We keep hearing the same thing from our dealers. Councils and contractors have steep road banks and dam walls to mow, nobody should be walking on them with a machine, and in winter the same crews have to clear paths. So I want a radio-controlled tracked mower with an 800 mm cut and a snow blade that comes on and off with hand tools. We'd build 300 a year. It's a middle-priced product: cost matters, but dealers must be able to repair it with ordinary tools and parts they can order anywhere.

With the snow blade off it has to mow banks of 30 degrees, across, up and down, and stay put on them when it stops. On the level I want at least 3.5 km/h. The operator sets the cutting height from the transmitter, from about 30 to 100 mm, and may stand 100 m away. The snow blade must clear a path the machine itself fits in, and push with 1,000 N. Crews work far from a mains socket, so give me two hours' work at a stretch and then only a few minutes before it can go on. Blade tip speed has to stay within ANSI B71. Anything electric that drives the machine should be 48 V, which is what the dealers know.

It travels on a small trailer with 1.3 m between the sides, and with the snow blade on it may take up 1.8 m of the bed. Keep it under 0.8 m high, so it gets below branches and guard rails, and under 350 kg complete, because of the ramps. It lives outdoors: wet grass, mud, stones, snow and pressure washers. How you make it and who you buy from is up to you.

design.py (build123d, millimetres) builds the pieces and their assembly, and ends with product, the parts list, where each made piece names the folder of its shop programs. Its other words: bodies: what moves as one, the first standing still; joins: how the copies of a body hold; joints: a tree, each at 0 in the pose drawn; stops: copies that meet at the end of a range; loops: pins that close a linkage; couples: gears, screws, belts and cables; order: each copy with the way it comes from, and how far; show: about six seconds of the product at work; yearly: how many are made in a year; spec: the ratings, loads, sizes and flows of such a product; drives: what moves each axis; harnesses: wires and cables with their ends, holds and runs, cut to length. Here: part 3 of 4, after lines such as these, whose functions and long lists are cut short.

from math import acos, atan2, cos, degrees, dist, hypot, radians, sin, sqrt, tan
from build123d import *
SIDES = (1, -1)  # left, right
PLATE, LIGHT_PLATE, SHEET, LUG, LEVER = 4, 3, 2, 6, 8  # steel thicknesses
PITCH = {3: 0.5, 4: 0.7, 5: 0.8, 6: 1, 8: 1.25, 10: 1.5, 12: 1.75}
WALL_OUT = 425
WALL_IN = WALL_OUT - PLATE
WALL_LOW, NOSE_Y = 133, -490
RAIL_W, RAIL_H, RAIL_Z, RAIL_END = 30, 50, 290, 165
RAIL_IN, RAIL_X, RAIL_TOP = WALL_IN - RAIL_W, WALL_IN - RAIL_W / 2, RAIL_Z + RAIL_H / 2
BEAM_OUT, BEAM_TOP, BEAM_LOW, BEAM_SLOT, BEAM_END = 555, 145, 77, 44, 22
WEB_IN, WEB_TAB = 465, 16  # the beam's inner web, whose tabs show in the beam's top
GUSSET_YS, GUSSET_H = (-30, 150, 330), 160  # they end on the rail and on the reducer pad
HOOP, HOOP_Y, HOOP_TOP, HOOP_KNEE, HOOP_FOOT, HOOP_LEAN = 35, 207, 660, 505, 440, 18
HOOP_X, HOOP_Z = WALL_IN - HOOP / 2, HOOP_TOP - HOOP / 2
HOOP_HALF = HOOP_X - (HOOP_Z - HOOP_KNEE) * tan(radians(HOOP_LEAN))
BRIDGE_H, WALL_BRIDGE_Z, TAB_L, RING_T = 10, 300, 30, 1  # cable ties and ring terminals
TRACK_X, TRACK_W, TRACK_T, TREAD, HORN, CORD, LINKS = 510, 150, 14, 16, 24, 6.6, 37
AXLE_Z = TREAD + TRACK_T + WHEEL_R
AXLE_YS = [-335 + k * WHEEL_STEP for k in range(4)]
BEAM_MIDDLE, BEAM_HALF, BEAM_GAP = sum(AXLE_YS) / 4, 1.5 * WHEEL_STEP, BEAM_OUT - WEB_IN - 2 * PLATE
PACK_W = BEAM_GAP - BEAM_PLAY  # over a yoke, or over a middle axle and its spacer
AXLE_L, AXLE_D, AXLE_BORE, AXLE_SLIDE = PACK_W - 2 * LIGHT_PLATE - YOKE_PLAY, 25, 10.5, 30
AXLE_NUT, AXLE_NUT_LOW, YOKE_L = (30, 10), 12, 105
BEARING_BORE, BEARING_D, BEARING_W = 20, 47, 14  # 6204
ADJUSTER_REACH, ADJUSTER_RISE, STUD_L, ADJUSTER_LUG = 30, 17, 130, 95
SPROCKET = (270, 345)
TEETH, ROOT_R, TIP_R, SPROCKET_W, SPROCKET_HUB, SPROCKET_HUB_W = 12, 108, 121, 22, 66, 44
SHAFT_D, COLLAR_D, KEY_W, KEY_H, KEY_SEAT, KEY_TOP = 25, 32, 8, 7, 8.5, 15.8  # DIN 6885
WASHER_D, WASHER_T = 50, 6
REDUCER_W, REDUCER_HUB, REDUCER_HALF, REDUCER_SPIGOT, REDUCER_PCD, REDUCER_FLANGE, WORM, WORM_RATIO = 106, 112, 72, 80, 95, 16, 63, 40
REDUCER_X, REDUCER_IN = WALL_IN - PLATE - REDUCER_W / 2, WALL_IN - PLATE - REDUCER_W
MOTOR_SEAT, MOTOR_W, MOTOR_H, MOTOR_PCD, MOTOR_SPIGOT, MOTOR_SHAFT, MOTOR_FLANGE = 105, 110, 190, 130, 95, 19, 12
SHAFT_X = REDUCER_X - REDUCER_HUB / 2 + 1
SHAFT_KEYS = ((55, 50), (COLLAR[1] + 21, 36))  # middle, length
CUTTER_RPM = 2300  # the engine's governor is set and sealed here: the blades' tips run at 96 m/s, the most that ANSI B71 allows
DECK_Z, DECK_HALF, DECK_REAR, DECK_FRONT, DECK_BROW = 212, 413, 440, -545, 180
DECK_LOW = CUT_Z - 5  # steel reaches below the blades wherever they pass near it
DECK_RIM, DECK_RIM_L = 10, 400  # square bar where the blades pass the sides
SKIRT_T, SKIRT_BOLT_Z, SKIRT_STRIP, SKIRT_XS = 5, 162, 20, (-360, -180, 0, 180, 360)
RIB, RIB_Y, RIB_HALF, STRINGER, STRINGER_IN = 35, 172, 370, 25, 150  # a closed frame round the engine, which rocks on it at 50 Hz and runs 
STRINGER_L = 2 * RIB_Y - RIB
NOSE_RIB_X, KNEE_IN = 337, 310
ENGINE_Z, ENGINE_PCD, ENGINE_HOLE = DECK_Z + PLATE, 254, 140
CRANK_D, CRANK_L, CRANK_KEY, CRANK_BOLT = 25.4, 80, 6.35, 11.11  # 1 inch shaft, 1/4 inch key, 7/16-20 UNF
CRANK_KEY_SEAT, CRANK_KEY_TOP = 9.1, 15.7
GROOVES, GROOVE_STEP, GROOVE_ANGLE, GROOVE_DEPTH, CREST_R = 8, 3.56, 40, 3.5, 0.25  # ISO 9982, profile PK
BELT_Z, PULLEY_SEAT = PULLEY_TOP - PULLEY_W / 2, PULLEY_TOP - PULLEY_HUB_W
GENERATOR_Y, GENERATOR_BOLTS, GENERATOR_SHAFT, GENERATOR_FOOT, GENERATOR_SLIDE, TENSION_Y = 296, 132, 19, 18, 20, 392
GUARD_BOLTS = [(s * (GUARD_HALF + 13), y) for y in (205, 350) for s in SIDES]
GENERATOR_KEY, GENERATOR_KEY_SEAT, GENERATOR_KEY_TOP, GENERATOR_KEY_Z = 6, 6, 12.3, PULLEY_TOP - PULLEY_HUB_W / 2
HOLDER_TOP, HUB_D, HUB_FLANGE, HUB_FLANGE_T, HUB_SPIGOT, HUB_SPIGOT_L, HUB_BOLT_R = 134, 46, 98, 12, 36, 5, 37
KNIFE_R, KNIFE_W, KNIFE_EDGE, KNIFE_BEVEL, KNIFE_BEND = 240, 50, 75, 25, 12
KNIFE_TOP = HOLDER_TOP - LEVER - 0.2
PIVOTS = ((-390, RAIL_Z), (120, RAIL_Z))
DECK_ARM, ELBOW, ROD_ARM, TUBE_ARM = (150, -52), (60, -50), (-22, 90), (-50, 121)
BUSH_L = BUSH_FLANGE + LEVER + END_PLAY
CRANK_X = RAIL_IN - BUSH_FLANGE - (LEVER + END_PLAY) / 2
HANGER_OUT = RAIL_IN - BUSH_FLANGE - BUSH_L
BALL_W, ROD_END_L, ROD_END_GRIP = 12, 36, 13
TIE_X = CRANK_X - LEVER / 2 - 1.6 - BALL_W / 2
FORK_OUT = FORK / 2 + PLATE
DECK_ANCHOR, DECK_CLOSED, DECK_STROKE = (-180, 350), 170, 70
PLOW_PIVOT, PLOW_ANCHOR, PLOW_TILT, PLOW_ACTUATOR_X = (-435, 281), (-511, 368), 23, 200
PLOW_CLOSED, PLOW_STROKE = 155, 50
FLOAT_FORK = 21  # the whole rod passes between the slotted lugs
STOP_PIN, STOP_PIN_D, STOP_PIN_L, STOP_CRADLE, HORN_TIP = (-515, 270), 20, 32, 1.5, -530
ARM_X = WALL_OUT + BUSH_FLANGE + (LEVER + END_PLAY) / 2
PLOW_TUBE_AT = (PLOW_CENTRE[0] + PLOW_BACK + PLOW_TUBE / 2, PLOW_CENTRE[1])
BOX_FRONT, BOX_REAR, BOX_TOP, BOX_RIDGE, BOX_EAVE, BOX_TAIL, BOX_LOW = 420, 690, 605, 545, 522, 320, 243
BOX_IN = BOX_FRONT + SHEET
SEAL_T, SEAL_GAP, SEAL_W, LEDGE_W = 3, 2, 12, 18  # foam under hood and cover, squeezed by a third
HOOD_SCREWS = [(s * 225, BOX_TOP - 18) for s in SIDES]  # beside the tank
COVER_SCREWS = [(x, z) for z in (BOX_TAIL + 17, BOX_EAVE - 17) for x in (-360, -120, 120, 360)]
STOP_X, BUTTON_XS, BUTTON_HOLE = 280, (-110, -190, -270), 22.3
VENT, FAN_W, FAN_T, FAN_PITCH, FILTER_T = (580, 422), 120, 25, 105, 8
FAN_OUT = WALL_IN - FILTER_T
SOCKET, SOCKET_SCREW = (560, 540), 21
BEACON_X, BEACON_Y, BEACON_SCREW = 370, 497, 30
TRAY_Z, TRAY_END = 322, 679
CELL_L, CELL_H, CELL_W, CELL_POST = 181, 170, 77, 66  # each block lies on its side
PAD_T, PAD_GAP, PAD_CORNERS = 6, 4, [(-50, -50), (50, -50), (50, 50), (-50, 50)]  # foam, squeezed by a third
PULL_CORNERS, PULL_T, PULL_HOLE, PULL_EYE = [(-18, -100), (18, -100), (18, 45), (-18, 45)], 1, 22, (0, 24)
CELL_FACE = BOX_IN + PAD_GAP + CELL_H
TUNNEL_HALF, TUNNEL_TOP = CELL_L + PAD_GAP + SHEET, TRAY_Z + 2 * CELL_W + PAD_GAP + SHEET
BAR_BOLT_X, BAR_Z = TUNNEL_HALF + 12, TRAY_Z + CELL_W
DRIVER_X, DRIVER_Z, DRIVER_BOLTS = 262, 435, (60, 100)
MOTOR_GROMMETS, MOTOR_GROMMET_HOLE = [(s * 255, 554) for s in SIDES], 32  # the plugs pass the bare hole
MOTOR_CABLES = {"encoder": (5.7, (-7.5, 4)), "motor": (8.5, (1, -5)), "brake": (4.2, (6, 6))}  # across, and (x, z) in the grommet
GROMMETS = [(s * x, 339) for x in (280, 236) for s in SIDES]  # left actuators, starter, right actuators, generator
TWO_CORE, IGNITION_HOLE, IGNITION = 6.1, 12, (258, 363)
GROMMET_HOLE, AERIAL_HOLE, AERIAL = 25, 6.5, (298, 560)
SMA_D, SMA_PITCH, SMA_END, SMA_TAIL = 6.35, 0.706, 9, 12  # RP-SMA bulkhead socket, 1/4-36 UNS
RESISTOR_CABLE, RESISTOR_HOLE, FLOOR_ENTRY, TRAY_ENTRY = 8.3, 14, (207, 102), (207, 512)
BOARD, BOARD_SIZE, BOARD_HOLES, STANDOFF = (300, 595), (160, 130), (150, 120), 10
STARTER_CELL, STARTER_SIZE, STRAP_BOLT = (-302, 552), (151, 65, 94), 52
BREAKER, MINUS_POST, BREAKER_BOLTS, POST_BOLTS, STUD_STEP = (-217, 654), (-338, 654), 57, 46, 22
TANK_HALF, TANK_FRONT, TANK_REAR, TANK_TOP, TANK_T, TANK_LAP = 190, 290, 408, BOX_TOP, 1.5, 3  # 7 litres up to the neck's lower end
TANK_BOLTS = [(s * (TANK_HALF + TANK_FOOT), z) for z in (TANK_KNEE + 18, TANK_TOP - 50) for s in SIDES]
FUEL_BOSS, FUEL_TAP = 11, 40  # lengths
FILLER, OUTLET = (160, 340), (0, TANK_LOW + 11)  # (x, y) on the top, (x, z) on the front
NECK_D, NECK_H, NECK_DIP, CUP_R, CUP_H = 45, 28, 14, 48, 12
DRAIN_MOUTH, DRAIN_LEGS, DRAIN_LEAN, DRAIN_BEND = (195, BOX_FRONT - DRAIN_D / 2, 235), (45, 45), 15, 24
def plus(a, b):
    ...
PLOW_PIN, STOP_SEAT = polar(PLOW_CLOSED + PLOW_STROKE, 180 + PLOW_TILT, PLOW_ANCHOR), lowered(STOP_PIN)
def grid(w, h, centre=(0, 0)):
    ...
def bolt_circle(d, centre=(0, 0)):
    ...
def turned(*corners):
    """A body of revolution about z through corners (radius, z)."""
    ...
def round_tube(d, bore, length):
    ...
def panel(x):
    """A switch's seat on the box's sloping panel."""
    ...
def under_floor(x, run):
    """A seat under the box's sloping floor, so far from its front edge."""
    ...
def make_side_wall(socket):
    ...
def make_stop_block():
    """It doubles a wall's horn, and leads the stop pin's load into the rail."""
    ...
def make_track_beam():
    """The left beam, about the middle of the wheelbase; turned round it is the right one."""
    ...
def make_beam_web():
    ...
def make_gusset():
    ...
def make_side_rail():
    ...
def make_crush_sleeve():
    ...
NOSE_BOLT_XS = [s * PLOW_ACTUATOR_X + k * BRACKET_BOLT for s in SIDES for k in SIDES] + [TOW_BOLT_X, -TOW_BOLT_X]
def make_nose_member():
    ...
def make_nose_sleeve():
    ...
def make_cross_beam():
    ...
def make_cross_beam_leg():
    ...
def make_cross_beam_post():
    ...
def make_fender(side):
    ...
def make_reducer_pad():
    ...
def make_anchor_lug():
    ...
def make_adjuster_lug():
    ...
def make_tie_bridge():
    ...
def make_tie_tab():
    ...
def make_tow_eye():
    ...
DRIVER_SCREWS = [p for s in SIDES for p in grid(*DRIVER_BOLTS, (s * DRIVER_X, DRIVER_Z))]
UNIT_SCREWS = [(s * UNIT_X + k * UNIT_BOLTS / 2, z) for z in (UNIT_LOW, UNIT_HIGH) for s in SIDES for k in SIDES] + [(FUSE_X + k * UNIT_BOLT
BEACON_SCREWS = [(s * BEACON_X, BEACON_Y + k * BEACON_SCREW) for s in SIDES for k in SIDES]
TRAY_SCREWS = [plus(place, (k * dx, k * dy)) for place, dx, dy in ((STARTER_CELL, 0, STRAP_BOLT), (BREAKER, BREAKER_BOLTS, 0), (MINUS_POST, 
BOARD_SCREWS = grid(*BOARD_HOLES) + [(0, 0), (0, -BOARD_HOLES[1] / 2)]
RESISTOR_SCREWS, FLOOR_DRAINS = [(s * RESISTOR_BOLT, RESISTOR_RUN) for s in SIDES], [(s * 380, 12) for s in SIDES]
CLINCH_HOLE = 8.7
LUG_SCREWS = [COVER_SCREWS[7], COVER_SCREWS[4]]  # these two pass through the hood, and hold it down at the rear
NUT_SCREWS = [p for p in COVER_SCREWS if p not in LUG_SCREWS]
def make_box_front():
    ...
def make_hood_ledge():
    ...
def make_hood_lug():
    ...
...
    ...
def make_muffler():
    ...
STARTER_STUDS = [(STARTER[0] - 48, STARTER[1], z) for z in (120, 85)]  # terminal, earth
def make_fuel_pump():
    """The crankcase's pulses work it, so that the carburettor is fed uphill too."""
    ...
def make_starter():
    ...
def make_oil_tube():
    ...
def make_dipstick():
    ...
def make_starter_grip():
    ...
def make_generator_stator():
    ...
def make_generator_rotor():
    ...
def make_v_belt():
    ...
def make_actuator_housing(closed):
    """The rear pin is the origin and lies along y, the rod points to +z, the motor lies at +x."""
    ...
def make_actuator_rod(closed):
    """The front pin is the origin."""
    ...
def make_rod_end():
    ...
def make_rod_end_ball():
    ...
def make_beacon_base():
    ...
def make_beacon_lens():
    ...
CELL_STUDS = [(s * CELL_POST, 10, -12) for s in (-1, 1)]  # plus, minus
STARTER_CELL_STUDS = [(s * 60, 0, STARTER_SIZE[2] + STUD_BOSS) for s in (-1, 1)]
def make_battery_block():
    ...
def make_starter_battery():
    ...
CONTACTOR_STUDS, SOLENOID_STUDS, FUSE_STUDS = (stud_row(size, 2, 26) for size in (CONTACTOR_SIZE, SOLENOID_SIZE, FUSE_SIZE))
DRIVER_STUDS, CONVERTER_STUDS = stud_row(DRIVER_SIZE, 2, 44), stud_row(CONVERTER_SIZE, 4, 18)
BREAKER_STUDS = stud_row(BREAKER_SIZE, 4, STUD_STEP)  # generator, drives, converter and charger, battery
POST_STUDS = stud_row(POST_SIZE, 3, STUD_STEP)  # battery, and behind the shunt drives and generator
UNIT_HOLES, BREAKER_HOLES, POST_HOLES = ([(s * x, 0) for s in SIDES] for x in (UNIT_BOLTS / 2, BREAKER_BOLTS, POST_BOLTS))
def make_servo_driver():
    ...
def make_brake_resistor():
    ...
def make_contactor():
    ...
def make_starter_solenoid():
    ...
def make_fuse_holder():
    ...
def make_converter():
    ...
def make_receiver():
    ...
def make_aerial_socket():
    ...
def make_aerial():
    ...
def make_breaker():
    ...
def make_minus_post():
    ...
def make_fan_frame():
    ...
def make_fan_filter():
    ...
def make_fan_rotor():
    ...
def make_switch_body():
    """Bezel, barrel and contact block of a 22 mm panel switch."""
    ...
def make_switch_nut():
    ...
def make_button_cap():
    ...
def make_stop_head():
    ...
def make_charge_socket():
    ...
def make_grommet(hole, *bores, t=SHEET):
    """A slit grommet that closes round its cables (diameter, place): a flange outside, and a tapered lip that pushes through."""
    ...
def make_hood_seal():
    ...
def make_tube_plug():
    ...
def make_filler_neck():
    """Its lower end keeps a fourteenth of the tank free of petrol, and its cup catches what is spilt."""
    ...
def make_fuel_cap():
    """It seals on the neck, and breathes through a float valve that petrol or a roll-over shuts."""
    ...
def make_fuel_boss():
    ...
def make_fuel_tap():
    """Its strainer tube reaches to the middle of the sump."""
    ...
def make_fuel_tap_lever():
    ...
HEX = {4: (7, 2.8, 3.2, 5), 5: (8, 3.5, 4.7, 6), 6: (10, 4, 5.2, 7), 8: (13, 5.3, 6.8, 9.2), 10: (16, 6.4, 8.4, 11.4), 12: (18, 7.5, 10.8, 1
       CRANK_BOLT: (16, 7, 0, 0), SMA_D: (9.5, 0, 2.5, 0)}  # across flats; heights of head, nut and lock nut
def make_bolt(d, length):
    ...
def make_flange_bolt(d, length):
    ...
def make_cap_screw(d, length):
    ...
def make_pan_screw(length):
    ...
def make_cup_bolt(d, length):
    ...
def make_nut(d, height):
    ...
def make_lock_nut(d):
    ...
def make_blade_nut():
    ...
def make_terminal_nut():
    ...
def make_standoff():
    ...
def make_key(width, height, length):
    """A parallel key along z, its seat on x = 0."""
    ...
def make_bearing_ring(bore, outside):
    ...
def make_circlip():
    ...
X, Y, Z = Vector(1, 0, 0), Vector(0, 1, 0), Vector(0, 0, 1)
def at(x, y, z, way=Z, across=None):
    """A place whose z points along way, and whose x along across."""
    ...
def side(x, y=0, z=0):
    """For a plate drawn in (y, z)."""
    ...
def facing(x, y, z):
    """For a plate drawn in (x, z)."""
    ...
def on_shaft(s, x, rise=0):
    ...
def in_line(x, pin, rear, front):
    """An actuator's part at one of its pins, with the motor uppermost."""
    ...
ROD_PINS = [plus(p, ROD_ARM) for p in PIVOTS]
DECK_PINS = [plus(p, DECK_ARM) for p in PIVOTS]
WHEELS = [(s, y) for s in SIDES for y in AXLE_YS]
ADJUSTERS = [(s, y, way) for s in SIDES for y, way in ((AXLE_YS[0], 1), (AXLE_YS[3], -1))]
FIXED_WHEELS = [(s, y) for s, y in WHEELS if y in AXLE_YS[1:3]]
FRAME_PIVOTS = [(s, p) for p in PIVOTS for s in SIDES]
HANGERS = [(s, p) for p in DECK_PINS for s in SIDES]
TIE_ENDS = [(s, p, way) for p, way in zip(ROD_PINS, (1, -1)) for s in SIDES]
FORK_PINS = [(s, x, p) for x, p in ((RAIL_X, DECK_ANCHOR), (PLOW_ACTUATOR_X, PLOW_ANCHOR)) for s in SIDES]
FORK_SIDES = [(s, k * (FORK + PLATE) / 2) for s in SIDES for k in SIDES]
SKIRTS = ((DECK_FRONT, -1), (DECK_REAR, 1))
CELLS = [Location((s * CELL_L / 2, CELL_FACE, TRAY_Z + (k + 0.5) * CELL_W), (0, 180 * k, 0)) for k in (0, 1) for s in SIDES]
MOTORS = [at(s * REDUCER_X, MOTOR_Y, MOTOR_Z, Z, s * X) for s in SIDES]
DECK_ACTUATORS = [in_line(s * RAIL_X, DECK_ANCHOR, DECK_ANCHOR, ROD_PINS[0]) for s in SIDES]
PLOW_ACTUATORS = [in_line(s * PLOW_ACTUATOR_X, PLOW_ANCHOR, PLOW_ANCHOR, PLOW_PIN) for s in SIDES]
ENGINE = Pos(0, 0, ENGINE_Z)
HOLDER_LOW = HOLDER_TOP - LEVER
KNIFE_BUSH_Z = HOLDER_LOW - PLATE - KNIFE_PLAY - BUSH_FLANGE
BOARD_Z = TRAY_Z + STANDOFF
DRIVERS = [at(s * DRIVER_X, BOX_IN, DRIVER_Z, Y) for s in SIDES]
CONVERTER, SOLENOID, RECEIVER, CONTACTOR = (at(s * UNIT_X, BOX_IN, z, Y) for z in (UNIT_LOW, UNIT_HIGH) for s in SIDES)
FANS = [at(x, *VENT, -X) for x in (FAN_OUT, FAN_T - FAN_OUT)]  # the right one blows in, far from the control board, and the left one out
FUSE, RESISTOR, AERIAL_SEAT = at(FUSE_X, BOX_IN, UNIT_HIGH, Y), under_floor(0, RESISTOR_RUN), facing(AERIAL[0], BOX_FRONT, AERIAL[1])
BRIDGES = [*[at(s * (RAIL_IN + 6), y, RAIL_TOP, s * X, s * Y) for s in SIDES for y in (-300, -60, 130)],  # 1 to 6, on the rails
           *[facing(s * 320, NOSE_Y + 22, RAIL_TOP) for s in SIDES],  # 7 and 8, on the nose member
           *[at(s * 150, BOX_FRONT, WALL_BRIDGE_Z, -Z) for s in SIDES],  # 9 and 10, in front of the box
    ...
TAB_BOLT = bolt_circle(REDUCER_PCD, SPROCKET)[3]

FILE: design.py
TERMINALS = {  # a unit's place, its studs, their direction, and how many ring terminals each carries
    **{f"Servo driver-{k}": (place, DRIVER_STUDS, Y, (2, 2)) for k, place in enumerate(DRIVERS, 1)},
    "Contactor-1": (CONTACTOR, CONTACTOR_STUDS, Y, (1, 1)),
    "Starter solenoid-1": (SOLENOID, SOLENOID_STUDS, Y, (1, 2)),
    "Converter-1": (CONVERTER, CONVERTER_STUDS, Y, (2, 2, 2, 2)),
    "Fuse holder-1": (FUSE, FUSE_STUDS, Y, (1, 1)),
    "Main breaker-1": (Pos(*BREAKER, TRAY_Z), BREAKER_STUDS, Z, (1, 1, 1, 1)),
    "Minus post-1": (Pos(*MINUS_POST, TRAY_Z), POST_STUDS, Z, (1, 1, 1)),
    "Starter-1": (ENGINE, STARTER_STUDS, -X, (1, 1)),
    "Starter battery-1": (Pos(*STARTER_CELL, TRAY_Z), STARTER_CELL_STUDS, Z, (1, 2)),
    **{f"Battery-{k}": (place, CELL_STUDS, Y, (1, 1)) for k, place in enumerate(CELLS, 1)},
}
TERMINAL_NUTS = [((place * Pos(stud)).position + axis * RING_T * count, axis) for place, studs, axis, counts in TERMINALS.values() for stud, count in zip(studs, counts)]

if __name__ == "__main__":
    beam, gusset, rail, sleeve, leg, post = make_track_beam(), make_gusset(), make_side_rail(), make_crush_sleeve(), make_cross_beam_leg(), make_cross_beam_post()
    pad, anchor_lug, adjuster_lug, bridge, battery_lug = make_reducer_pad(), make_anchor_lug(), make_adjuster_lug(), make_tie_bridge(), make_battery_lug()
    battery_pad, battery_stop, tab, tube_plug = make_battery_pad(), make_battery_stop(), make_tie_tab(), make_tube_plug()
    nose_sleeve, lift_spacer, tank_foot = make_nose_sleeve(), make_lift_spacer(), make_tank_foot()
    web, yoke, axle_nut, ledge, hood_lug, stop_pin = make_beam_web(), make_axle_yoke(), make_axle_nut(), make_hood_ledge(), make_hood_lug(), make_stop_pin()
    knee, rim, brake, fan_filter, battery_strip, battery_pull = make_deck_knee(), make_deck_rim(), make_motor_brake(), make_fan_filter(), make_battery_strip(), make_battery_pull()
    track, sprocket, shaft, wheel, axle, spacer = make_track(), make_sprocket(), make_sprocket_shaft(), make_road_wheel(), make_axle(AXLE_L), make_axle_spacer(AXLE_L)
    middle_axle, middle_spacer, stop_block, stringer = make_axle(PACK_W), make_axle_spacer(PACK_W), make_stop_block(), make_deck_stringer()
    adjuster, stud, circlip, end_washer = make_adjuster_plate(), make_adjuster_stud(), make_circlip(), make_end_washer()
    inner_ring, outer_ring = make_bearing_ring(BEARING_BORE, 28.6), make_bearing_ring(28.7, BEARING_D)
    case, output, worm, stator, rotor = make_reducer_case(), make_reducer_output(), make_reducer_worm(), make_motor_stator(), make_motor_rotor()
    reducer_key, sprocket_key = (make_key(KEY_W, KEY_H, length) for _, length in SHAFT_KEYS)
    rib, nose_rib, hanger, skirt, strip, knife, knife_bush = make_deck_rib(), make_nose_rib(), make_deck_hanger(), make_skirt(), make_skirt_strip(), make_cutter_blade(), make_blade_bush()
    front_crank, rear_crank, ear, pivot_bush, tie_rod, rod_end, ball = make_front_crank(), make_rear_crank(), make_lift_ear(), make_pivot_bush(), make_tie_rod(), make_rod_end(), make_rod_end_ball()
    deck_housing, deck_rod, plow_housing, plow_rod = make_actuator_housing(DECK_CLOSED), make_actuator_rod(DECK_CLOSED), make_actuator_housing(PLOW_CLOSED), make_actuator_rod(PLOW_CLOSED)
    arm, plow_lug, bracket, bracket_lug = make_push_arm(), make_plow_lug(), make_plow_bracket(), make_bracket_lug()
    beacon, lens, cell, driver, fan, fan_rotor = make_beacon_base(), make_beacon_lens(), make_battery_block(), make_servo_driver(), make_fan_frame(), make_fan_rotor()
    switch, switch_nut, button, standoff, terminal_nut = make_switch_body(), make_switch_nut(), make_button_cap(), make_standoff(), make_terminal_nut()
    grommet, motor_grommet = make_grommet(GROMMET_HOLE, (13.5, (0, 0))), make_grommet(MOTOR_GROMMET_HOLE, *MOTOR_CABLES.values())
    m5x10, m8x35, m8x45, m8x50, m8x65, m10x20, m12x35, m12x40, m12x70 = (make_bolt(*size) for size in ((5, 10), (8, 35), (8, 45), (8, 50), (8, 65), (10, 20), (12, 35), (12, 40), (12, 70)))
    f6x12, f6x16, f6x20, f8x16, f8x20, f10x25, f10x110 = (make_flange_bolt(*size) for size in ((6, 12), (6, 16), (6, 20), (8, 16), (8, 20), (10, 25), (10, 110)))
    cap3x6, cap8x40, cup8x35, pan4x8, pan4x45 = make_cap_screw(3, 6), make_cap_screw(8, 40), make_cup_bolt(8, 35), make_pan_screw(8), make_pan_screw(45)
    lock4, lock6, lock8, lock12 = (make_lock_nut(d) for d in (4, 6, 8, 12))
    nut8, nut10, jam8, blade_nut = make_nut(8, HEX[8][2]), make_nut(10, HEX[10][2]), make_nut(8, 4), make_blade_nut()
    washer8, washer12, large12 = round_tube(16, 8.4, 1.6), round_tube(24, 13, 2.5), round_tube(37, 13, 3)
    clinch = turned((3, -0.9), (CLINCH_HOLE / 2, -0.9), (CLINCH_HOLE / 2, 0), (5.5, 0), (5.5, 4), (3, 4))

    assembly = Compound(children=[
        side(WALL_OUT - PLATE / 2) * make_side_wall(socket=True),  # Left wall-1

        side(PLATE / 2 - WALL_OUT) * make_side_wall(socket=False),  # Right wall-1
        *[at(0, BEAM_MIDDLE, 0, Z, s * X) * beam for s in SIDES],  # Track beam
        *[side(s * (WEB_IN + PLATE / 2), BEAM_MIDDLE) * web for s in SIDES],  # Beam web
        *[at(s * WALL_OUT, y, BEAM_TOP, -s * Y, s * X) * gusset for s in SIDES for y in GUSSET_YS],  # Gusset
        *[at(s * RAIL_X, NOSE_Y, RAIL_Z, Y) * rail for s in SIDES],  # Side rail
        *[at(s * RAIL_IN, *p, s * X) * sleeve for s in SIDES for p in (*PIVOTS, PLOW_PIVOT)],  # Crush sleeve
        *[side(s * (WALL_IN - LEVER / 2)) * stop_block for s in SIDES],  # Stop block
        side(-RAIL_IN, NOSE_Y + RAIL_W / 2, RAIL_Z) * make_nose_member(),  # Nose member-1
        *[at(x, NOSE_Y, RAIL_Z, Y) * nose_sleeve for x in NOSE_BOLT_XS],  # Nose sleeve
        at(-HOOP_HALF, HOOP_Y, HOOP_Z, X, Z) * make_cross_beam(),  # Cross beam-1
        *[at(s * HOOP_X, HOOP_Y, HOOP_KNEE, Z, s * X) * Rot(0, -HOOP_LEAN, 0) * leg for s in SIDES],  # Cross beam leg
        *[at(s * HOOP_X, HOOP_Y, HOOP_FOOT, Z, s * X) * post for s in SIDES],  # Cross beam post
        make_fender(1),  # Left fender-1
        make_fender(-1),  # Right fender-1
        *[side(s * (WALL_IN - PLATE / 2), *SPROCKET) * pad for s in SIDES],  # Reducer pad
        *[side(s * (RAIL_X + k), *DECK_ANCHOR) * anchor_lug for s, k in FORK_SIDES],  # Anchor lug
        *[at(s * (BEAM_OUT + ADJUSTER_RISE), y + way * ADJUSTER_LUG, AXLE_Z, Y, s * X) * adjuster_lug for s, y, way in ADJUSTERS],  # Adjuster lug
        *[place * bridge for place in BRIDGES],  # Tie bridge
        make_box_front(),  # Box front-1
        *[Pos(s * (WALL_IN - LEDGE_W / 2), 0, 0) * ledge for s in SIDES],  # Hood ledge
        *[at(x, BOX_REAR - SHEET - LUG / 2, z, -s * Y, s * X) * hood_lug for s, (x, z) in zip(SIDES, LUG_SCREWS)],  # Hood lug
        make_hood_seal(),  # Hood seal-1
        make_box_hood(),  # Box hood-1
        *[at(x, BOX_IN, z, Y) * clinch for x, z in HOOD_SCREWS],  # Hood nut
        *[facing(x, BOX_FRONT - SHEET, z) * f6x12 for x, z in HOOD_SCREWS],  # Hood bolt
        make_box_floor(),  # Box floor-1
        Pos(0, 0, TRAY_Z - LIGHT_PLATE / 2) * make_tray(),  # Tray-1
        make_battery_tunnel(),  # Battery tunnel-1
        *[facing(s * BAR_BOLT_X, CELL_FACE - LUG / 2, BAR_Z) * battery_lug for s in SIDES],  # Battery lug
        *[side(STARTER_CELL[0] + s * (STARTER_SIZE[0] + PLATE + 0.4) / 2, STARTER_CELL[1], TRAY_Z) * battery_stop for s in SIDES],  # Battery stop
        *[side(s * (CELL_L + PAD_GAP - PAD_T / 2), BOX_IN + CELL_H / 2, BAR_Z) * battery_strip for s in SIDES],  # Battery strip
        *[Pos(s * CELL_L / 2, BOX_IN + CELL_H / 2, TUNNEL_TOP - SHEET - PAD_T / 2) * battery_strip for s in SIDES],  # Battery strip
        *[facing(s * CELL_L / 2, BOX_IN + PAD_T / 2, BAR_Z) * battery_pad for s in SIDES],  # Battery pad
        *[facing(x, BOX_REAR - SHEET, z) * clinch for x, z in NUT_SCREWS],  # Clinch nut
        facing(0, BOX_REAR + SEAL_T / 2, 0) * make_cover_seal(),  # Cover seal-1
        facing(0, BOX_REAR + SEAL_GAP + SHEET / 2, 0) * make_service_cover(),  # Service cover-1
        *[at(x, BOX_REAR + SEAL_GAP + SHEET, z, Y) * f6x16 for x, z in COVER_SCREWS],  # Cover bolt
        facing(0, NOSE_Y + RAIL_W + LEVER / 2, RAIL_Z) * make_tow_eye(),  # Tow eye-1
        *[facing(x, NOSE_Y - LEVER * (k < 4), RAIL_Z) * m8x50 for k, x in enumerate(NOSE_BOLT_XS)],  # Nose bolt
        *[at(x, NOSE_Y + RAIL_W + LEVER * (k >= 4), RAIL_Z, Y) * lock8 for k, x in enumerate(NOSE_BOLT_XS)],  # Nose nut

        *[Pos(s * TRACK_X, 0, 0) * track for s in SIDES],  # Track
        *[at(s * TRACK_X, y, AXLE_Z, s * X) * wheel for s, y in WHEELS],  # Road wheel
        *[at(s * (TRACK_X - k * BEARING_W), y, AXLE_Z, s * X) * inner_ring for k in (1, 0) for s, y in WHEELS],  # Bearing inner ring
        *[at(s * (TRACK_X - k * BEARING_W), y, AXLE_Z, s * X) * outer_ring for k in (1, 0) for s, y in WHEELS],  # Bearing outer ring
        *[at(s * (TRACK_X + BEARING_W + 0.05), y, AXLE_Z, s * X) * circlip for s, y in WHEELS],  # Circlip
        *[at(s * (TRACK_X - AXLE_L / 2), y, AXLE_Z, s * X) * axle for s, y, _ in ADJUSTERS],  # Axle
        *[at(s * (TRACK_X + BEARING_W), y, AXLE_Z, s * X) * spacer for s, y, _ in ADJUSTERS],  # Axle spacer
        *[at(s * TRACK_X, y, AXLE_Z, Z, way * X) * yoke for s, y, way in ADJUSTERS],  # Axle yoke
        *[at(s * (TRACK_X - PACK_W / 2), y, AXLE_Z, s * X) * middle_axle for s, y in FIXED_WHEELS],  # Middle axle
        *[at(s * (TRACK_X + BEARING_W), y, AXLE_Z, s * X) * middle_spacer for s, y in FIXED_WHEELS],  # Middle spacer
        *[side(s * (WEB_IN - AXLE_NUT[1] / 2), y, AXLE_Z) * axle_nut for s, y in WHEELS],  # Axle nut
        *[at(s * (BEAM_OUT + PLATE * (y in AXLE_YS[::3])), y, AXLE_Z, s * X) * f10x110 for s, y in WHEELS],  # Axle bolt
        *[at(s * BEAM_OUT, y, AXLE_Z, s * X, way * Y) * adjuster for s, y, way in ADJUSTERS],  # Adjuster plate
        *[at(s * (BEAM_OUT + ADJUSTER_RISE), y + way * ADJUSTER_REACH, AXLE_Z, way * Y) * stud for s, y, way in ADJUSTERS],  # Adjuster stud
        *[at(s * (BEAM_OUT + ADJUSTER_RISE), y + way * (ADJUSTER_LUG + k * LUG / 2), AXLE_Z, k * way * Y) * nut10 for k in (-1, 1) for s, y, way in ADJUSTERS],  # Adjuster nut

        *[Pos(s * REDUCER_X, *SPROCKET) * case for s in SIDES],  # Reducer case
        *[on_shaft(s, REDUCER_X) * output for s in SIDES],  # Reducer output
        *[place * Pos(0, 0, -MOTOR_SEAT) * worm for place in MOTORS],  # Reducer worm
        *[at(s * WALL_OUT, *p, s * X) * f8x20 for s in SIDES for p in bolt_circle(REDUCER_PCD, SPROCKET)],  # Reducer bolt
        *[side(s * (REDUCER_IN - LIGHT_PLATE / 2), *TAB_BOLT) * tab for s in SIDES],  # Tie tab
        *[at(s * (REDUCER_IN - LIGHT_PLATE), *TAB_BOLT, -s * X) * f8x16 for s in SIDES],  # Tab bolt
        *[place * stator for place in MOTORS],  # Motor stator
        *[place * brake for place in MOTORS],  # Motor brake
        *[place * rotor for place in MOTORS],  # Motor rotor
        *[place * Pos(*p, MOTOR_FLANGE) * cap8x40 for place in MOTORS for p in bolt_circle(MOTOR_PCD)],  # Motor screw, thread lock
        *[place * at(*p, -REDUCER_FLANGE, -Z, Y) * nut8 for place in MOTORS for p in bolt_circle(MOTOR_PCD)],  # Motor nut
        *[on_shaft(s, SHAFT_X) * shaft for s in SIDES],  # Sprocket shaft
        *[on_shaft(s, SHAFT_X + SHAFT_KEYS[0][0], KEY_SEAT) * reducer_key for s in SIDES],  # Reducer key
        *[on_shaft(s, SHAFT_X + SHAFT_KEYS[1][0], KEY_SEAT) * sprocket_key for s in SIDES],  # Sprocket key
        *[on_shaft(s, TRACK_X) * sprocket for s in SIDES],  # Sprocket
        *[on_shaft(s, x) * end_washer for x in (TRACK_X + SPROCKET_HUB_W / 2, REDUCER_X - REDUCER_HUB / 2 - WASHER_T) for s in SIDES],  # End washer
        *[on_shaft(s, TRACK_X + SPROCKET_HUB_W / 2 + WASHER_T) * f10x25 for s in SIDES],  # Shaft bolt, thread lock
        *[at(s * (REDUCER_X - REDUCER_HUB / 2 - WASHER_T), *SPROCKET, -s * X) * f10x25 for s in SIDES],  # Shaft bolt, thread lock

        make_deck_shell(),  # Deck shell-1
        Pos(0, 0, DECK_Z + PLATE / 2) * make_engine_doubler(),  # Engine doubler-1
        *[side(-RIB_HALF, k * RIB_Y, DECK_Z + RIB / 2) * rib for k in (-1, 1)],  # Deck rib
        *[at(s * (STRINGER_IN + STRINGER / 2), -STRINGER_L / 2, DECK_Z + STRINGER / 2, Y) * stringer for s in SIDES],  # Deck stringer
        *[at(0, y, 0, -s * Y, s * X) * knee for s in SIDES for y in (RIB_Y, -RIB_Y, DECK_PINS[0][0], DECK_PINS[1][0])],  # Deck knee
        *[at(s * (DECK_HALF + DECK_RIM / 2), -DECK_RIM_L / 2, DECK_LOW + DECK_RIM / 2, Y) * rim for s in SIDES],  # Deck rim
        *[side(s * NOSE_RIB_X) * nose_rib for s in SIDES],  # Nose rib
        *[side(s * (HANGER_OUT - LUG / 2), *p) * hanger for s, p in HANGERS],  # Deck hanger
        facing(0, TENSION_Y - LUG / 2, DECK_Z + 10) * make_tension_lug(),  # Tension lug-1
        *[facing(0, y + way * SKIRT_T / 2, SKIRT_BOLT_Z) * skirt for y, way in SKIRTS],  # Skirt
        *[facing(0, y + way * (SKIRT_T + LIGHT_PLATE / 2), SKIRT_BOLT_Z) * strip for y, way in SKIRTS],  # Skirt strip
        *[at(x, y + way * (SKIRT_T + LIGHT_PLATE), SKIRT_BOLT_Z, way * Y) * f6x20 for y, way in SKIRTS for x in SKIRT_XS],  # Skirt bolt
        *[at(x, y - way * LIGHT_PLATE, SKIRT_BOLT_Z, -way * Y) * lock6 for y, way in SKIRTS for x in SKIRT_XS],  # Skirt nut
        ENGINE * make_engine_block(),  # Engine block-1
        ENGINE * make_crankshaft(),  # Crankshaft-1
        ENGINE * make_engine_cowl(),  # Engine cowl-1
        ENGINE * make_fan_ring(),  # Engine ring-1
        ENGINE * make_fan_screen(),  # Engine screen-1
        ENGINE * make_air_filter(),  # Air filter box-1
        ENGINE * make_muffler(),  # Muffler-1
        ENGINE * make_fuel_pump(),  # Fuel pump-1
        ENGINE * make_starter(),  # Starter-1
        ENGINE * make_oil_tube(),  # Oil tube-1
        ENGINE * make_dipstick(),  # Dipstick-1
        ENGINE * Rot(0, 0, 32) * make_starter_grip(),  # Starter grip-1
        *[at(*p, DECK_Z - LIGHT_PLATE, -Z) * f10x25 for p in bolt_circle(ENGINE_PCD)],  # Engine bolt, thread lock
        Pos(CRANK_KEY_SEAT, 0, ENGINE_Z - 46) * make_key(CRANK_KEY, CRANK_KEY, 60),  # Crank key-1
        Pos(0, 0, BELT_Z) * make_engine_pulley(),  # Engine pulley-1
        Pos(0, 0, HOLDER_TOP) * make_cutter_hub(),  # Cutter hub-1
        Pos(0, 0, HOLDER_TOP - LEVER / 2) * make_blade_holder(),  # Blade holder-1
        *[at(s * HUB_BOLT_R, 0, HOLDER_LOW, -Z) * m10x20 for s in SIDES],  # Holder bolt, thread lock
        at(0, 0, HOLDER_LOW, -Z) * end_washer,  # End washer-5
        at(0, 0, HOLDER_LOW - WASHER_T, -Z) * make_bolt(CRANK_BOLT, 44.5),  # Centre bolt, thread lock-1
        *[at(s * KNIFE_R, 0, KNIFE_TOP, Z, s * X) * knife for s in SIDES],  # Cutter blade
        *[Pos(s * KNIFE_R, 0, KNIFE_BUSH_Z) * knife_bush for s in SIDES],  # Blade bush
        *[at(s * KNIFE_R, 0, KNIFE_BUSH_Z, -Z) * m12x35 for s in SIDES],  # Blade bolt
        *[Pos(s * KNIFE_R, 0, HOLDER_TOP) * blade_nut for s in SIDES],  # Blade nut
        Pos(0, GENERATOR_Y, DECK_Z) * make_generator_stator(),  # Generator stator-1
        Pos(0, GENERATOR_Y, DECK_Z) * make_generator_rotor(),  # Generator rotor-1
        Pos(GENERATOR_KEY_SEAT, GENERATOR_Y, GENERATOR_KEY_Z) * make_key(GENERATOR_KEY, GENERATOR_KEY, 14),  # Generator key-1
        Pos(0, GENERATOR_Y, BELT_Z) * make_generator_pulley(),  # Generator pulley-1
        at(0, GENERATOR_Y, PULLEY_SEAT, -Z) * large12,  # Pulley washer-1
        at(0, GENERATOR_Y, PULLEY_SEAT - 3, -Z) * lock12,  # Pulley nut-1
        *[at(*p, DECK_Z - LIGHT_PLATE, -Z) * cup8x35 for p in grid(GENERATOR_BOLTS, GENERATOR_BOLTS, (0, GENERATOR_Y))],  # Generator bolt
        *[Pos(*p, DECK_Z + GENERATOR_FOOT) * lock8 for p in grid(GENERATOR_BOLTS, GENERATOR_BOLTS, (0, GENERATOR_Y))],  # Generator nut
        at(0, TENSION_Y, DECK_Z + 10, Y) * m8x35,  # Tension bolt, thread lock-1
        Pos(0, 0, BELT_Z) * make_v_belt(),  # V-belt-1
        make_belt_guard(),  # Belt guard-1
        *[Pos(*p, DECK_Z) * clinch for p in GUARD_BOLTS],  # Guard nut
        *[at(*p, DECK_Z - LIGHT_PLATE - SHEET, -Z) * f6x12 for p in GUARD_BOLTS],  # Guard bolt

        *[side(s * CRANK_X, *PIVOTS[0]) * front_crank for s in SIDES],  # Front crank
        *[side(s * CRANK_X, *PIVOTS[1]) * rear_crank for s in SIDES],  # Rear crank
        *[side(s * (RAIL_X + FORK_OUT - PLATE / 2), *PIVOTS[0]) * ear for s in SIDES],  # Lift ear
        side(-WALL_OUT, *plus(PIVOTS[0], TUBE_ARM)) * make_lift_tube(),  # Lift tube-1
        *[at(s * WALL_OUT, *plus(PIVOTS[0], TUBE_ARM), s * X) * tube_plug for s in SIDES],  # Tube plug
        *[at(s * RAIL_IN, *p, -s * X) * pivot_bush for s, p in FRAME_PIVOTS],  # Pivot bush
        *[at(s * WALL_OUT, *PLOW_PIVOT, s * X) * pivot_bush for s in SIDES],  # Pivot bush
        *[at(s * HANGER_OUT, *p, s * X) * pivot_bush for s, p in HANGERS],  # Pivot bush
        *[at(s * WALL_OUT, *p, s * X) * large12 for s, p in FRAME_PIVOTS],  # Large washer
        *[at(s * (WALL_OUT + BUSH_L), *PLOW_PIVOT, s * X) * large12 for s in SIDES],  # Large washer
        *[at(s * (WALL_OUT + 3), *p, s * X) * m12x70 for s, p in FRAME_PIVOTS],  # Pivot bolt
        *[at(s * (WALL_OUT + BUSH_L + 3), *PLOW_PIVOT, s * X) * m12x70 for s in SIDES],  # Pivot bolt
        *[at(s * (RAIL_IN - BUSH_L), *p, -s * X) * washer12 for s, p in FRAME_PIVOTS],  # Pivot washer
        *[at(s * RAIL_IN, *PLOW_PIVOT, -s * X) * washer12 for s in SIDES],  # Pivot washer
        *[at(s * (HANGER_OUT + BUSH_L), *p, s * X) * washer12 for s, p in HANGERS],  # Pivot washer
        *[at(s * (RAIL_IN - BUSH_L - 2.5), *p, -s * X) * lock12 for s, p in FRAME_PIVOTS],  # Pivot nut
        *[at(s * (RAIL_IN - 2.5), *PLOW_PIVOT, -s * X) * lock12 for s in SIDES],  # Pivot nut
        *[at(s * (HANGER_OUT + BUSH_L + 2.5), *p, s * X) * lock12 for s, p in HANGERS],  # Pivot nut
        *[at(s * (HANGER_OUT - LUG), *p, -s * X) * m12x40 for s, p in HANGERS],  # Hanger bolt
        *[at(s * TIE_X, ROD_PINS[0][0] + ROD_END_L - ROD_END_GRIP, ROD_PINS[0][1], Y) * tie_rod for s in SIDES],  # Tie rod
        *[at(s * TIE_X, *p, -way * Y, Z) * rod_end for s, p, way in TIE_ENDS],  # Rod end
        *[side(s * TIE_X, *p) * ball for s, p, way in TIE_ENDS],  # Rod end ball
        *[at(s * TIE_X, p[0] + way * ROD_END_L, p[1], way * Y, Z) * jam8 for s, p, way in TIE_ENDS],  # Jam nut
        *[at(s * (TIE_X + BALL_W / 2), *p, s * X) * washer8 for s, p, way in TIE_ENDS],  # Rod washer
        *[at(s * (TIE_X - BALL_W / 2), *ROD_PINS[0], -s * X) * lock8 for s in SIDES],  # Rod nut
        *[at(s * (CRANK_X + LEVER / 2), *ROD_PINS[1], s * X) * lock8 for s in SIDES],  # Rod nut
        *[at(s * (RAIL_X + FORK_OUT), *ROD_PINS[0], s * X) * m8x65 for s in SIDES],  # Lift bolt
        *[at(s * (CRANK_X + LEVER / 2), *ROD_PINS[0], s * X) * lift_spacer for s in SIDES],  # Lift spacer
        *[at(s * (TIE_X - BALL_W / 2), *ROD_PINS[1], -s * X) * m8x35 for s in SIDES],  # Rod bolt
        *[place * deck_housing for place in DECK_ACTUATORS],  # Deck actuator
        *[in_line(s * RAIL_X, ROD_PINS[0], DECK_ANCHOR, ROD_PINS[0]) * deck_rod for s in SIDES],  # Deck actuator rod
        *[at(s * (x + FORK_OUT), *p, s * X) * m8x45 for s, x, p in FORK_PINS],  # Fork bolt
        *[at(s * (x - FORK_OUT), *p, -s * X) * lock8 for s, x, p in FORK_PINS],  # Fork nut
        *[at(s * (PLOW_ACTUATOR_X + FLOAT_FORK / 2 + PLATE), *PLOW_PIN, s * X) * m8x50 for s in SIDES],  # Float bolt
        *[at(s * (PLOW_ACTUATOR_X - FLOAT_FORK / 2 - PLATE), *PLOW_PIN, -s * X) * lock8 for s in SIDES],  # Fork nut

        make_snow_blade(),  # Snow blade-1
        *[side(s * ARM_X) * arm for s in SIDES],  # Push arm
        *[at(s * (WALL_IN - LEVER - 1), *STOP_PIN, s * X) * stop_pin for s in SIDES],  # Stop pin
        side(LEVER / 2 - ARM_X, *PLOW_TUBE_AT) * make_plow_tube(),  # Plow tube-1
        *[side(s * (PLOW_ACTUATOR_X + k * (FLOAT_FORK + PLATE) / 2)) * plow_lug for s in SIDES for k in SIDES],  # Plow lug
        *[facing(s * PLOW_ACTUATOR_X, NOSE_Y - LEVER / 2, RAIL_Z) * bracket for s in SIDES],  # Plow bracket
        *[side(s * (PLOW_ACTUATOR_X + k)) * bracket_lug for s, k in FORK_SIDES],  # Bracket lug
        *[place * plow_housing for place in PLOW_ACTUATORS],  # Plow actuator
        *[in_line(s * PLOW_ACTUATOR_X, PLOW_PIN, PLOW_ANCHOR, PLOW_PIN) * plow_rod for s in SIDES],  # Plow actuator rod

        make_tank_body(),  # Tank body-1
        make_tank_top(),  # Tank top-1
        facing(0, TANK_REAR - TANK_T / 2, 0) * make_tank_back(),  # Tank back-1
        Pos(*FILLER, TANK_TOP) * make_filler_neck(),  # Filler neck-1
        Pos(*FILLER, TANK_TOP) * make_fuel_cap(),  # Fuel cap-1
        facing(OUTLET[0], TANK_FRONT, OUTLET[1]) * make_fuel_boss(),  # Fuel boss-1
        Pos(DRAIN_MOUTH) * make_drain_pipe(),  # Drain pipe-1
        facing(OUTLET[0], TANK_FRONT - FUEL_BOSS, OUTLET[1]) * make_fuel_tap(),  # Fuel tap-1
        facing(OUTLET[0], TANK_FRONT - FUEL_BOSS, OUTLET[1]) * make_fuel_tap_lever(),  # Fuel tap lever-1
        *[at(x, BOX_FRONT, z, -Y, s * X) * tank_foot for s, (x, z) in zip(2 * SIDES, TANK_BOLTS)],  # Tank foot
        *[facing(x, BOX_FRONT - SHEET, z) * f6x12 for x, z in TANK_BOLTS],  # Tank bolt
        *[at(x, BOX_IN, z, Y) * clinch for x, z in TANK_BOLTS],  # Tank nut
        *[place * cell for place in CELLS],  # Battery
        *[Pos(s * CELL_L / 4, CELL_FACE, TRAY_Z + 2 * CELL_W + PULL_T / 2) * battery_pull for s in SIDES],  # Battery pull
        facing(0, CELL_FACE + PLATE / 2, BAR_Z) * make_battery_bar(),  # Battery bar-1
        *[at(s * BAR_BOLT_X, CELL_FACE + PLATE, BAR_Z, Y) * f6x12 for s in SIDES],  # Bar bolt
        Pos(*STARTER_CELL, TRAY_Z) * make_starter_battery(),  # Starter battery-1
        Pos(*STARTER_CELL, TRAY_Z) * make_battery_strap(),  # Battery strap-1
        Pos(*BREAKER, TRAY_Z) * make_breaker(),  # Main breaker-1
        Pos(*MINUS_POST, TRAY_Z) * make_minus_post(),  # Minus post-1
        *[Pos(*p, TRAY_Z + (SHEET if k < 2 else 5)) * f6x12 for k, p in enumerate(TRAY_SCREWS)],  # Tray bolt
        *[at(*p, TRAY_Z - LIGHT_PLATE, -Z) * clinch for p in TRAY_SCREWS],  # Tray nut
        *[place * driver for place in DRIVERS],  # Servo driver
        RESISTOR * make_brake_resistor(),  # Brake resistor-1
        *[under_floor(*p) * Pos(0, 0, SHEET) * f6x12 for p in RESISTOR_SCREWS],  # Resistor bolt
        *[under_floor(*p) * at(0, 0, -SHEET, -Z) * clinch for p in RESISTOR_SCREWS],  # Resistor nut
        CONTACTOR * make_contactor(),  # Contactor-1
        CONVERTER * make_converter(),  # Converter-1
        SOLENOID * make_starter_solenoid(),  # Starter solenoid-1
        RECEIVER * make_receiver(),  # Receiver-1
        FUSE * make_fuse_holder(),  # Fuse holder-1
        *[facing(x, BOX_FRONT, z) * m5x10 for x, z in DRIVER_SCREWS + UNIT_SCREWS],  # Unit bolt, nylon patch
        *[at(*place, axis) * terminal_nut for place, axis in TERMINAL_NUTS],  # Terminal nut
        Pos(*BOARD, BOARD_Z) * make_control_board(),  # Control board-1
        *[Pos(*plus(BOARD, p), TRAY_Z) * standoff for p in BOARD_SCREWS],  # Standoff
        *[Pos(*plus(BOARD, p), BOARD_Z + 1.6) * cap3x6 for p in BOARD_SCREWS],  # Board screw, nylon patch
        *[facing(x, BOX_FRONT, z) * grommet for x, z in GROMMETS[:3]],  # Grommet
        facing(GROMMETS[3][0], BOX_FRONT, GROMMETS[3][1]) * make_grommet(GROMMET_HOLE, (16, (0, 0))),  # Generator grommet-1
        *[facing(x, BOX_FRONT, z) * motor_grommet for x, z in MOTOR_GROMMETS],  # Motor grommet
        facing(IGNITION[0], BOX_FRONT, IGNITION[1]) * make_grommet(IGNITION_HOLE, (TWO_CORE, (0, 0))),  # Ignition grommet-1
        under_floor(*FLOOR_ENTRY) * make_grommet(RESISTOR_HOLE, (RESISTOR_CABLE, (0, 0))),  # Floor grommet-1
        Pos(*TRAY_ENTRY, TRAY_Z) * make_grommet(RESISTOR_HOLE, (RESISTOR_CABLE, (0, 0)), t=LIGHT_PLATE),  # Tray grommet-1
        AERIAL_SEAT * make_aerial_socket(),  # Aerial socket-1

        AERIAL_SEAT * make_nut(SMA_D, HEX[SMA_D][2]),  # Aerial nut-1
        AERIAL_SEAT * make_aerial(),  # Aerial-1
        *[Pos(s * BEACON_X, BEACON_Y, BOX_TOP) * beacon for s in SIDES],  # Beacon base
        *[Pos(s * BEACON_X, BEACON_Y, BOX_TOP) * lens for s in SIDES],  # Beacon lens
        *[at(*p, BOX_TOP - SHEET, -Z) * m5x10 for p in BEACON_SCREWS],  # Beacon bolt, nylon patch
        *[at(s * FAN_OUT, *VENT, s * X) * fan_filter for s in SIDES],  # Fan filter
        *[place * fan for place in FANS],  # Fan frame
        *[place * fan_rotor for place in FANS],  # Fan rotor
        *[at(s * WALL_OUT, *p, s * X) * pan4x45 for s in SIDES for p in grid(FAN_PITCH, FAN_PITCH, VENT)],  # Fan bolt
        *[at(s * (FAN_OUT - FAN_T), *p, -s * X) * lock4 for s in SIDES for p in grid(FAN_PITCH, FAN_PITCH, VENT)],  # Fan nut
        side(WALL_OUT, *SOCKET) * make_charge_socket(),  # Charge socket-1
        *[side(WALL_OUT + 4, SOCKET[0] + k * SOCKET_SCREW, SOCKET[1]) * pan4x8 for k in SIDES],  # Socket screw, nylon patch
        panel(STOP_X) * switch,  # Emergency stop body-1
        panel(STOP_X) * make_stop_head(),  # Emergency stop head-1
        panel(BUTTON_XS[0]) * switch,  # Power switch-1
        panel(BUTTON_XS[0]) * button,  # Power button-1
        panel(BUTTON_XS[1]) * switch,  # Stop switch-1
        panel(BUTTON_XS[1]) * button,  # Stop button-1
        panel(BUTTON_XS[2]) * switch,  # Start switch-1
        panel(BUTTON_XS[2]) * button,  # Start button-1
        *[panel(x) * Pos(0, 0, -SHEET - 6) * switch_nut for x in (STOP_X, *BUTTON_XS)],  # Switch nut
    ])


# ---- Product

def c(piece, *numbers):
    """The names of a piece's copies."""
    return [f"{piece}-{n}" for n in numbers or (1,)]


def upto(piece, last, first=1):
    return c(piece, *range(first, last + 1))


def each(n, *pieces):
    """Copy n of several pieces."""
    return [f"{piece}-{n}" for piece in pieces]


def of_side(piece, n, count):
    """The copies on side n (1 left, 2 right) of a piece that has count a side."""
    return upto(piece, n * count, (n - 1) * count + 1)


def thread(male, d, start, end, pitch=None):
    return {"male": male, "d": d, "pitch": pitch or PITCH[d], "from": list(start), "to": list(end)}


def tapped(d, places, z0, z1):
    return [thread(False, d, (*p, z0), (*p, z1)) for p in places]


def made(names, material, finish):
    return {name: {"folder": name.lower().replace(" ", "_"), "material": material, "finish": finish} for name in names}


def unit(name, material, finish, grams, threads=(), **more):
    return {"bought": name, "material": material, "finish": finish, "grams": grams, **({"threads": list(threads)} if threads else {}), **more}


def standard(name, *pieces):
    return {piece: {"bought": name, "finish": "zinc steel"} for piece in pieces}


def flange_bolts(d, length, grams, *pieces):
    name = f"serrated locking hex flange bolt M{d} x {length}, class 8.8, zinc plated, DIN 6921"
    return {piece: unit(name, "steel, class 8.8", "zinc steel", grams, [thread(True, d, (0, 0, -2 * PITCH[d]), (0, 0, -length))]) for piece in pieces}


def shank_bolts(d, length, grams, *pieces):
    name = f"hexagon bolt with shank M{d} x {length}, class 8.8, zinc plated, ISO 4014"
    return {piece: unit(name, "steel, class 8.8", "zinc steel", grams, [thread(True, d, (0, 0, 2 * d + 6 - length), (0, 0, -length))]) for piece in pieces}


STEEL, BLACK, CENTRE = "mild steel S235", "#2b2e33 paint", [(0, 0)]
REDUCER = f"worm gearbox reducer NMRV063, {WORM_RATIO}:1, hollow output 25 mm"
TAP = "petrol tap M10 x 1.25 with long strainer, sealing ring and 8 mm hose tail"
BEARING = "sealed ball bearing 6204-2RS, 20 x 47 x 14"
MOTOR = "brushless servo motor 48 V 1000 W, 3000 rpm (3700 lightly loaded at 56 V), 3.2 N m, 110 mm frame, with encoder, Hall sensors and spring-applied brake 4 N m, 48 V 20 W"
PETROL = f"vertical-shaft petrol engine 452 cc, governed to {CUTTER_RPM} rpm (9.2 kW at 3600), with starter motor and pulse fuel pump, shaft 25.4 mm"
GENERATOR = "permanent-magnet generator 56 V 4000 W with rectifier and regulator, charging current held to 6 A by a shunt input"
LIFT_RATINGS = {"deck": (2000, 4), "plow": (1500, 6)}  # N and mm/s
DECK_ACTUATOR, PLOW_ACTUATOR = (f"electric linear actuator 12 V, {force} N, {speed} mm/s, stroke {stroke}, with limit switches"
                                for (force, speed), stroke in zip(LIFT_RATINGS.values(), (DECK_STROKE, PLOW_STROKE)))
ROD_END, BEACON, FAN = "rod end SI8T/K, female M8, bore 8, 10 kN", "amber LED beacon 12 V 3 W", "cooling fan 12025, 12 V 3.6 W"
SWITCHES = [("Emergency stop body", "Emergency stop head", "emergency stop button, 22 mm, one-piece body, twist release, 1 NC", "red"),
            ("Power switch", "Power button", "push button switch, 22 mm, one-piece body, latching, flush, 2 NO", "green"),
            ("Stop switch", "Stop button", "push button switch, 22 mm, one-piece body, momentary, flush, 1 NC", "red"),
            ("Start switch", "Start button", "push button switch, 22 mm, one-piece body, momentary, flush, 1 NO", "green")]

PIECES = {
    **made(["Left wall", "Right wall", "Track beam", "Gusset", "Side rail", "Crush sleeve", "Nose member", "Cross beam", "Cross beam leg", "Cross beam post", "Left fender",
            "Right fender", "Reducer pad", "Anchor lug", "Adjuster lug", "Tie bridge", "Box front", "Box hood", "Box floor", "Tray", "Battery tunnel", "Battery lug", "Service cover", "Tow eye",
            "Deck shell", "Engine doubler", "Deck rib", "Deck stringer", "Nose rib", "Deck hanger", "Tension lug", "Skirt strip", "Front crank", "Rear crank", "Lift ear", "Lift tube", "Belt guard",
            "Beam web", "Hood ledge", "Hood lug", "Deck knee", "Deck rim", "Stop pin", "Tank back", "Drain pipe",
            "Plow tube", "Plow lug", "Plow bracket", "Bracket lug", "Nose sleeve", "Tank body", "Tank top", "Tank foot", "Battery bar", "Battery strap", "Battery stop"], STEEL, BLACK),
    **made(["Lift spacer", "Adjuster stud", "Tie rod", "Axle spacer", "Middle spacer", "Axle nut", "Axle yoke", "Tie tab"], STEEL, "zinc steel"),
    **made(["Axle", "Middle axle", "Sprocket shaft", "Cutter hub", "Blade bush", "End washer", "Engine pulley", "Generator pulley"], "steel C45", "zinc steel"),
    **made(["Blade holder", "Snow blade", "Push arm", "Stop block"], "structural steel S355", BLACK),
    **made(["Adjuster plate"], "structural steel S355", "zinc steel"),
    **made(["Cutter blade"], "wear steel 450 HB", BLACK),
    **made(["Road wheel"], "cast iron", BLACK),
    **made(["Sprocket"], "ductile iron", BLACK),
    **made(["Pivot bush"], "phosphor bronze", "bronze"),
    **made(["Skirt"], "rubber EPDM", "black rubber"),
    **made(["Battery pad", "Battery strip", "Cover seal"], "foam", "black foam"),
    **made(["Battery pull"], "PET", "white plastic"),
    **made(["Control board"], "FR4", "green plastic"),
    "Track": unit(f"rubber track belt {TRACK_W} x 60 x {LINKS} with steel cores and cords and open sprocket windows", "rubber", "black rubber", 11000),
    "Bearing inner ring": unit(BEARING, "bearing steel", "steel", 35),
    "Bearing outer ring": unit(BEARING, "bearing steel", "steel", 72),
    "Circlip": unit("bore circlip DIN 472 47 x 1.75, groove 49.5 x 1.85", "spring steel", "blackened spring steel", 6.5, flexible=True),
    "Reducer case": unit(REDUCER, "aluminium", "dark grey paint", 3400,
                         [thread(False, 8, (s * REDUCER_W / 2, *p), (s * (REDUCER_W / 2 - 16), *p)) for s in SIDES for p in bolt_circle(REDUCER_PCD)]),
    "Reducer output": unit(REDUCER, "steel and bronze", "steel", 1900),
    "Reducer worm": unit(REDUCER, "steel", "steel", 900),
    "Motor stator": unit(MOTOR, "aluminium, steel and copper", "black paint", 4100),
    "Motor brake": unit(MOTOR, "steel and copper", "steel", 1000),
    "Motor rotor": unit(MOTOR, "steel", "steel", 1600),
    "Reducer key": unit("round-ended key 8 x 7 x 50, DIN 6885 A", "steel C45", "bright steel", 21),
    "Sprocket key": unit("round-ended key 8 x 7 x 36, DIN 6885 A", "steel C45", "bright steel", 15),
    "Generator key": unit("round-ended key 6 x 6 x 14, DIN 6885 A", "steel C45", "bright steel", 3.6),
    "Crank key": unit("parallel key 1/4 x 1/4 inch x 60, steel C45", "steel C45", "bright steel", 18),
    "Engine block": unit(PETROL, "aluminium", "#7c8087 paint", 15200, tapped(10, bolt_circle(ENGINE_PCD), 0, 22)),
    "Crankshaft": unit(PETROL, "steel", "steel", 9500),
    "Engine cowl": unit(PETROL, "PP", "#33363c plastic", 1300),
    "Engine ring": unit(PETROL, "PP", "#a3263a plastic", 80),
    "Engine screen": unit(PETROL, "PP", "black plastic", 400),
    "Air filter box": unit(PETROL, "PP", "black plastic", 600),
    "Muffler": unit(PETROL, "steel", "dark grey paint", 1800),
    "Fuel pump": unit(PETROL, "PA6", "black plastic", 90),
    "Starter": unit(PETROL, "steel", "black paint", 1950),
    "Oil tube": unit(PETROL, "PA6", "black plastic", 80),
    "Dipstick": unit(PETROL, "PA6", "yellow plastic", 40),
    "Starter grip": unit(PETROL, "PP", "black plastic", 50),
    "Generator stator": unit(GENERATOR, "aluminium, steel and copper", "dark grey paint", 4400, [thread(False, 8, (0, 78, 10), (0, 43, 10))]),
    "Generator rotor": unit(GENERATOR, "steel", "steel", 2400, [thread(True, 12, (0, 0, -29), (0, 0, -50))]),
    "V-belt": unit(f"ribbed V-belt {GROOVES}PK930, ISO 9982", "rubber", "black rubber", 150, flexible=True),
    "Deck actuator": unit(DECK_ACTUATOR, "aluminium and zinc", "#d5d8dc paint", 720),
    "Deck actuator rod": unit(DECK_ACTUATOR, "stainless steel", "chrome", 220),
    "Plow actuator": unit(PLOW_ACTUATOR, "aluminium and zinc", "#d5d8dc paint", 690),
    "Plow actuator rod": unit(PLOW_ACTUATOR, "stainless steel", "chrome", 190),
    "Rod end": unit(ROD_END, "zinc steel", "zinc steel", 33, tapped(8, CENTRE, -ROD_END_L, 16 - ROD_END_L)),
    "Rod end ball": unit(ROD_END, "bearing steel", "chrome", 10),
    "Tube plug": unit("ribbed end plug for 28 x 2.5 tube", "LDPE", "black plastic", 3),
    "Filler neck": unit("weld-in filler neck M45 x 3 with fill limit, spill cup and 8 mm drain tail", STEEL, BLACK, 185, [thread(True, NECK_D, (0, 0, 14), (0, 0, NECK_H), 3)]),
    "Fuel cap": unit("sealing fuel cap M45 x 3 with NBR gasket, vented through a roll-over float valve", "PA6", "#1d4f91 plastic", 48, [thread(False, NECK_D, (0, 0, 14), (0, 0, NECK_H), 3)]),
    "Fuel boss": unit("weld-on boss M10 x 1.25", STEEL, BLACK, 13, [thread(False, 10, (0, 0, 0), (0, 0, FUEL_BOSS), 1.25)]),
    "Fuel tap": unit(TAP, "zinc", "zinc steel", 65, [thread(True, 10, (0, 0, 0), (0, 0, 0.5 - FUEL_BOSS), 1.25)]),
    "Fuel tap lever": unit(TAP, "zinc", "black paint", 12),
    "Battery": unit("sealed lead-acid battery 12 V 20 Ah, 181 x 77 x 170", "ABS and lead", "dark grey plastic", 6200),
    "Starter battery": unit("sealed lead-acid starter battery 12 V 9 Ah, 151 x 65 x 94", "ABS and lead", "black plastic", 2600),
    "Main breaker": unit("main switch and circuit breaker 60 V dc, four poles on one bus: generator 80 A, drives 50 A, auxiliary 16 A, battery 63 A", "PBT", "black plastic", 240),
    "Minus post": unit("insulated bus bar with three M6 studs and a 75 mV shunt, 150 A", "PBT and brass", "black plastic", 100),
    "Servo driver": unit("servo driver 48 V 30 A, 60 A peak, with pulse, direction and enable inputs, alarm and brake outputs, and a 20 A brake chopper", "aluminium", "aluminium", 620,
                         tapped(5, grid(*DRIVER_BOLTS), 0, 10)),
    "Brake resistor": unit("aluminium-housed brake resistor 3.3 ohm 600 W, IP65, 335 x 60 x 30, with silicone cable", "aluminium and ceramic", "aluminium", 1100),
    "Contactor": unit("dc contactor 60 V 100 A, coil 12 V 3 W", "PBT", "black plastic", 350, tapped(5, UNIT_HOLES, 0, 10)),
    "Starter solenoid": unit("starter solenoid switch 12 V 150 A", "steel", "brass", 220, tapped(5, UNIT_HOLES, 0, 10)),
    "Converter": unit("dc-dc converter 48 V to 13.8 V 15 A, fused, with remote on/off contact, low-voltage cut-off and blocked output", "aluminium", "aluminium", 300, tapped(5, UNIT_HOLES, 0, 10)),
    "Fuse holder": unit("strip fuse 20 A 32 V in its holder", "PBT", "black plastic", 45, tapped(5, UNIT_HOLES, 0, 10)),
    "Receiver": unit("radio receiver 2.4 GHz, 7 channels, PPM, 5 V, with U.FL aerial socket", "ABS", "black plastic", 25, tapped(5, UNIT_HOLES, 0, 10)),
    "Charge socket": unit("charging socket 60 V 10 A with spring lid, fused", "PA6", "black plastic", 25),
    "Beacon base": unit(BEACON, "ASA", "black plastic", 120, tapped(5, [(0, s * BEACON_SCREW) for s in SIDES], 0, 12)),
    "Beacon lens": unit(BEACON, "PC", "#f07f1e plastic", 70),
    "Fan frame": unit(FAN, "pbt, glass-filled", "black plastic", 102),
    "Fan rotor": unit(FAN, "pbt, glass-filled", "dark grey plastic", 70),
    "Fan filter": unit("fan filter 120 mm with washable foam mat, splash-proof", "PP", "black plastic", 40),
    "Hood seal": unit("self-adhesive closed-cell EPDM foam tape 12 x 3, 1.4 m", "foam", "black foam", 8),
    **{body: unit(name, "PA6", "chrome", 40, [thread(True, 22, (0, 0, -1), (0, 0, -14), 1.5)]) for body, _, name, _ in SWITCHES},
    **{head: unit(name, "PA6", f"{colour} plastic", 8) for _, head, name, colour in SWITCHES},
    "Switch nut": unit("fixing ring M22 x 1.5", "PA6", "grey plastic", 3, [thread(False, 22, (0, 0, 0), (0, 0, 6), 1.5)]),
    **{piece: unit(f"slit rubber grommet for a {hole} mm hole in a {t} mm panel, sealing on {cables} mm", "rubber EPDM", "black rubber", grams, flexible=True) for piece, hole, t, cables, grams in (
        ("Grommet", GROMMET_HOLE, SHEET, 13.5, 4), ("Generator grommet", GROMMET_HOLE, SHEET, 16, 3.5), ("Motor grommet", MOTOR_GROMMET_HOLE, SHEET, "4.2, 5.7 and 8.5", 7),
        ("Ignition grommet", IGNITION_HOLE, SHEET, TWO_CORE, 1.1), ("Floor grommet", RESISTOR_HOLE, SHEET, RESISTOR_CABLE, 1.3), ("Tray grommet", RESISTOR_HOLE, LIGHT_PLATE, RESISTOR_CABLE, 1.4))},
    "Aerial socket": unit("RP-SMA bulkhead socket, sealed, with U.FL pigtail", "brass", "brass", 4, [thread(True, SMA_D, (0, 0, -1), (0, 0, SMA_END), SMA_PITCH)]),
    "Aerial nut": unit("serrated locking panel nut 1/4-36 UNS", "brass", "brass", 1, [thread(False, SMA_D, (0, 0, 0), (0, 0, HEX[SMA_D][2]), SMA_PITCH)]),
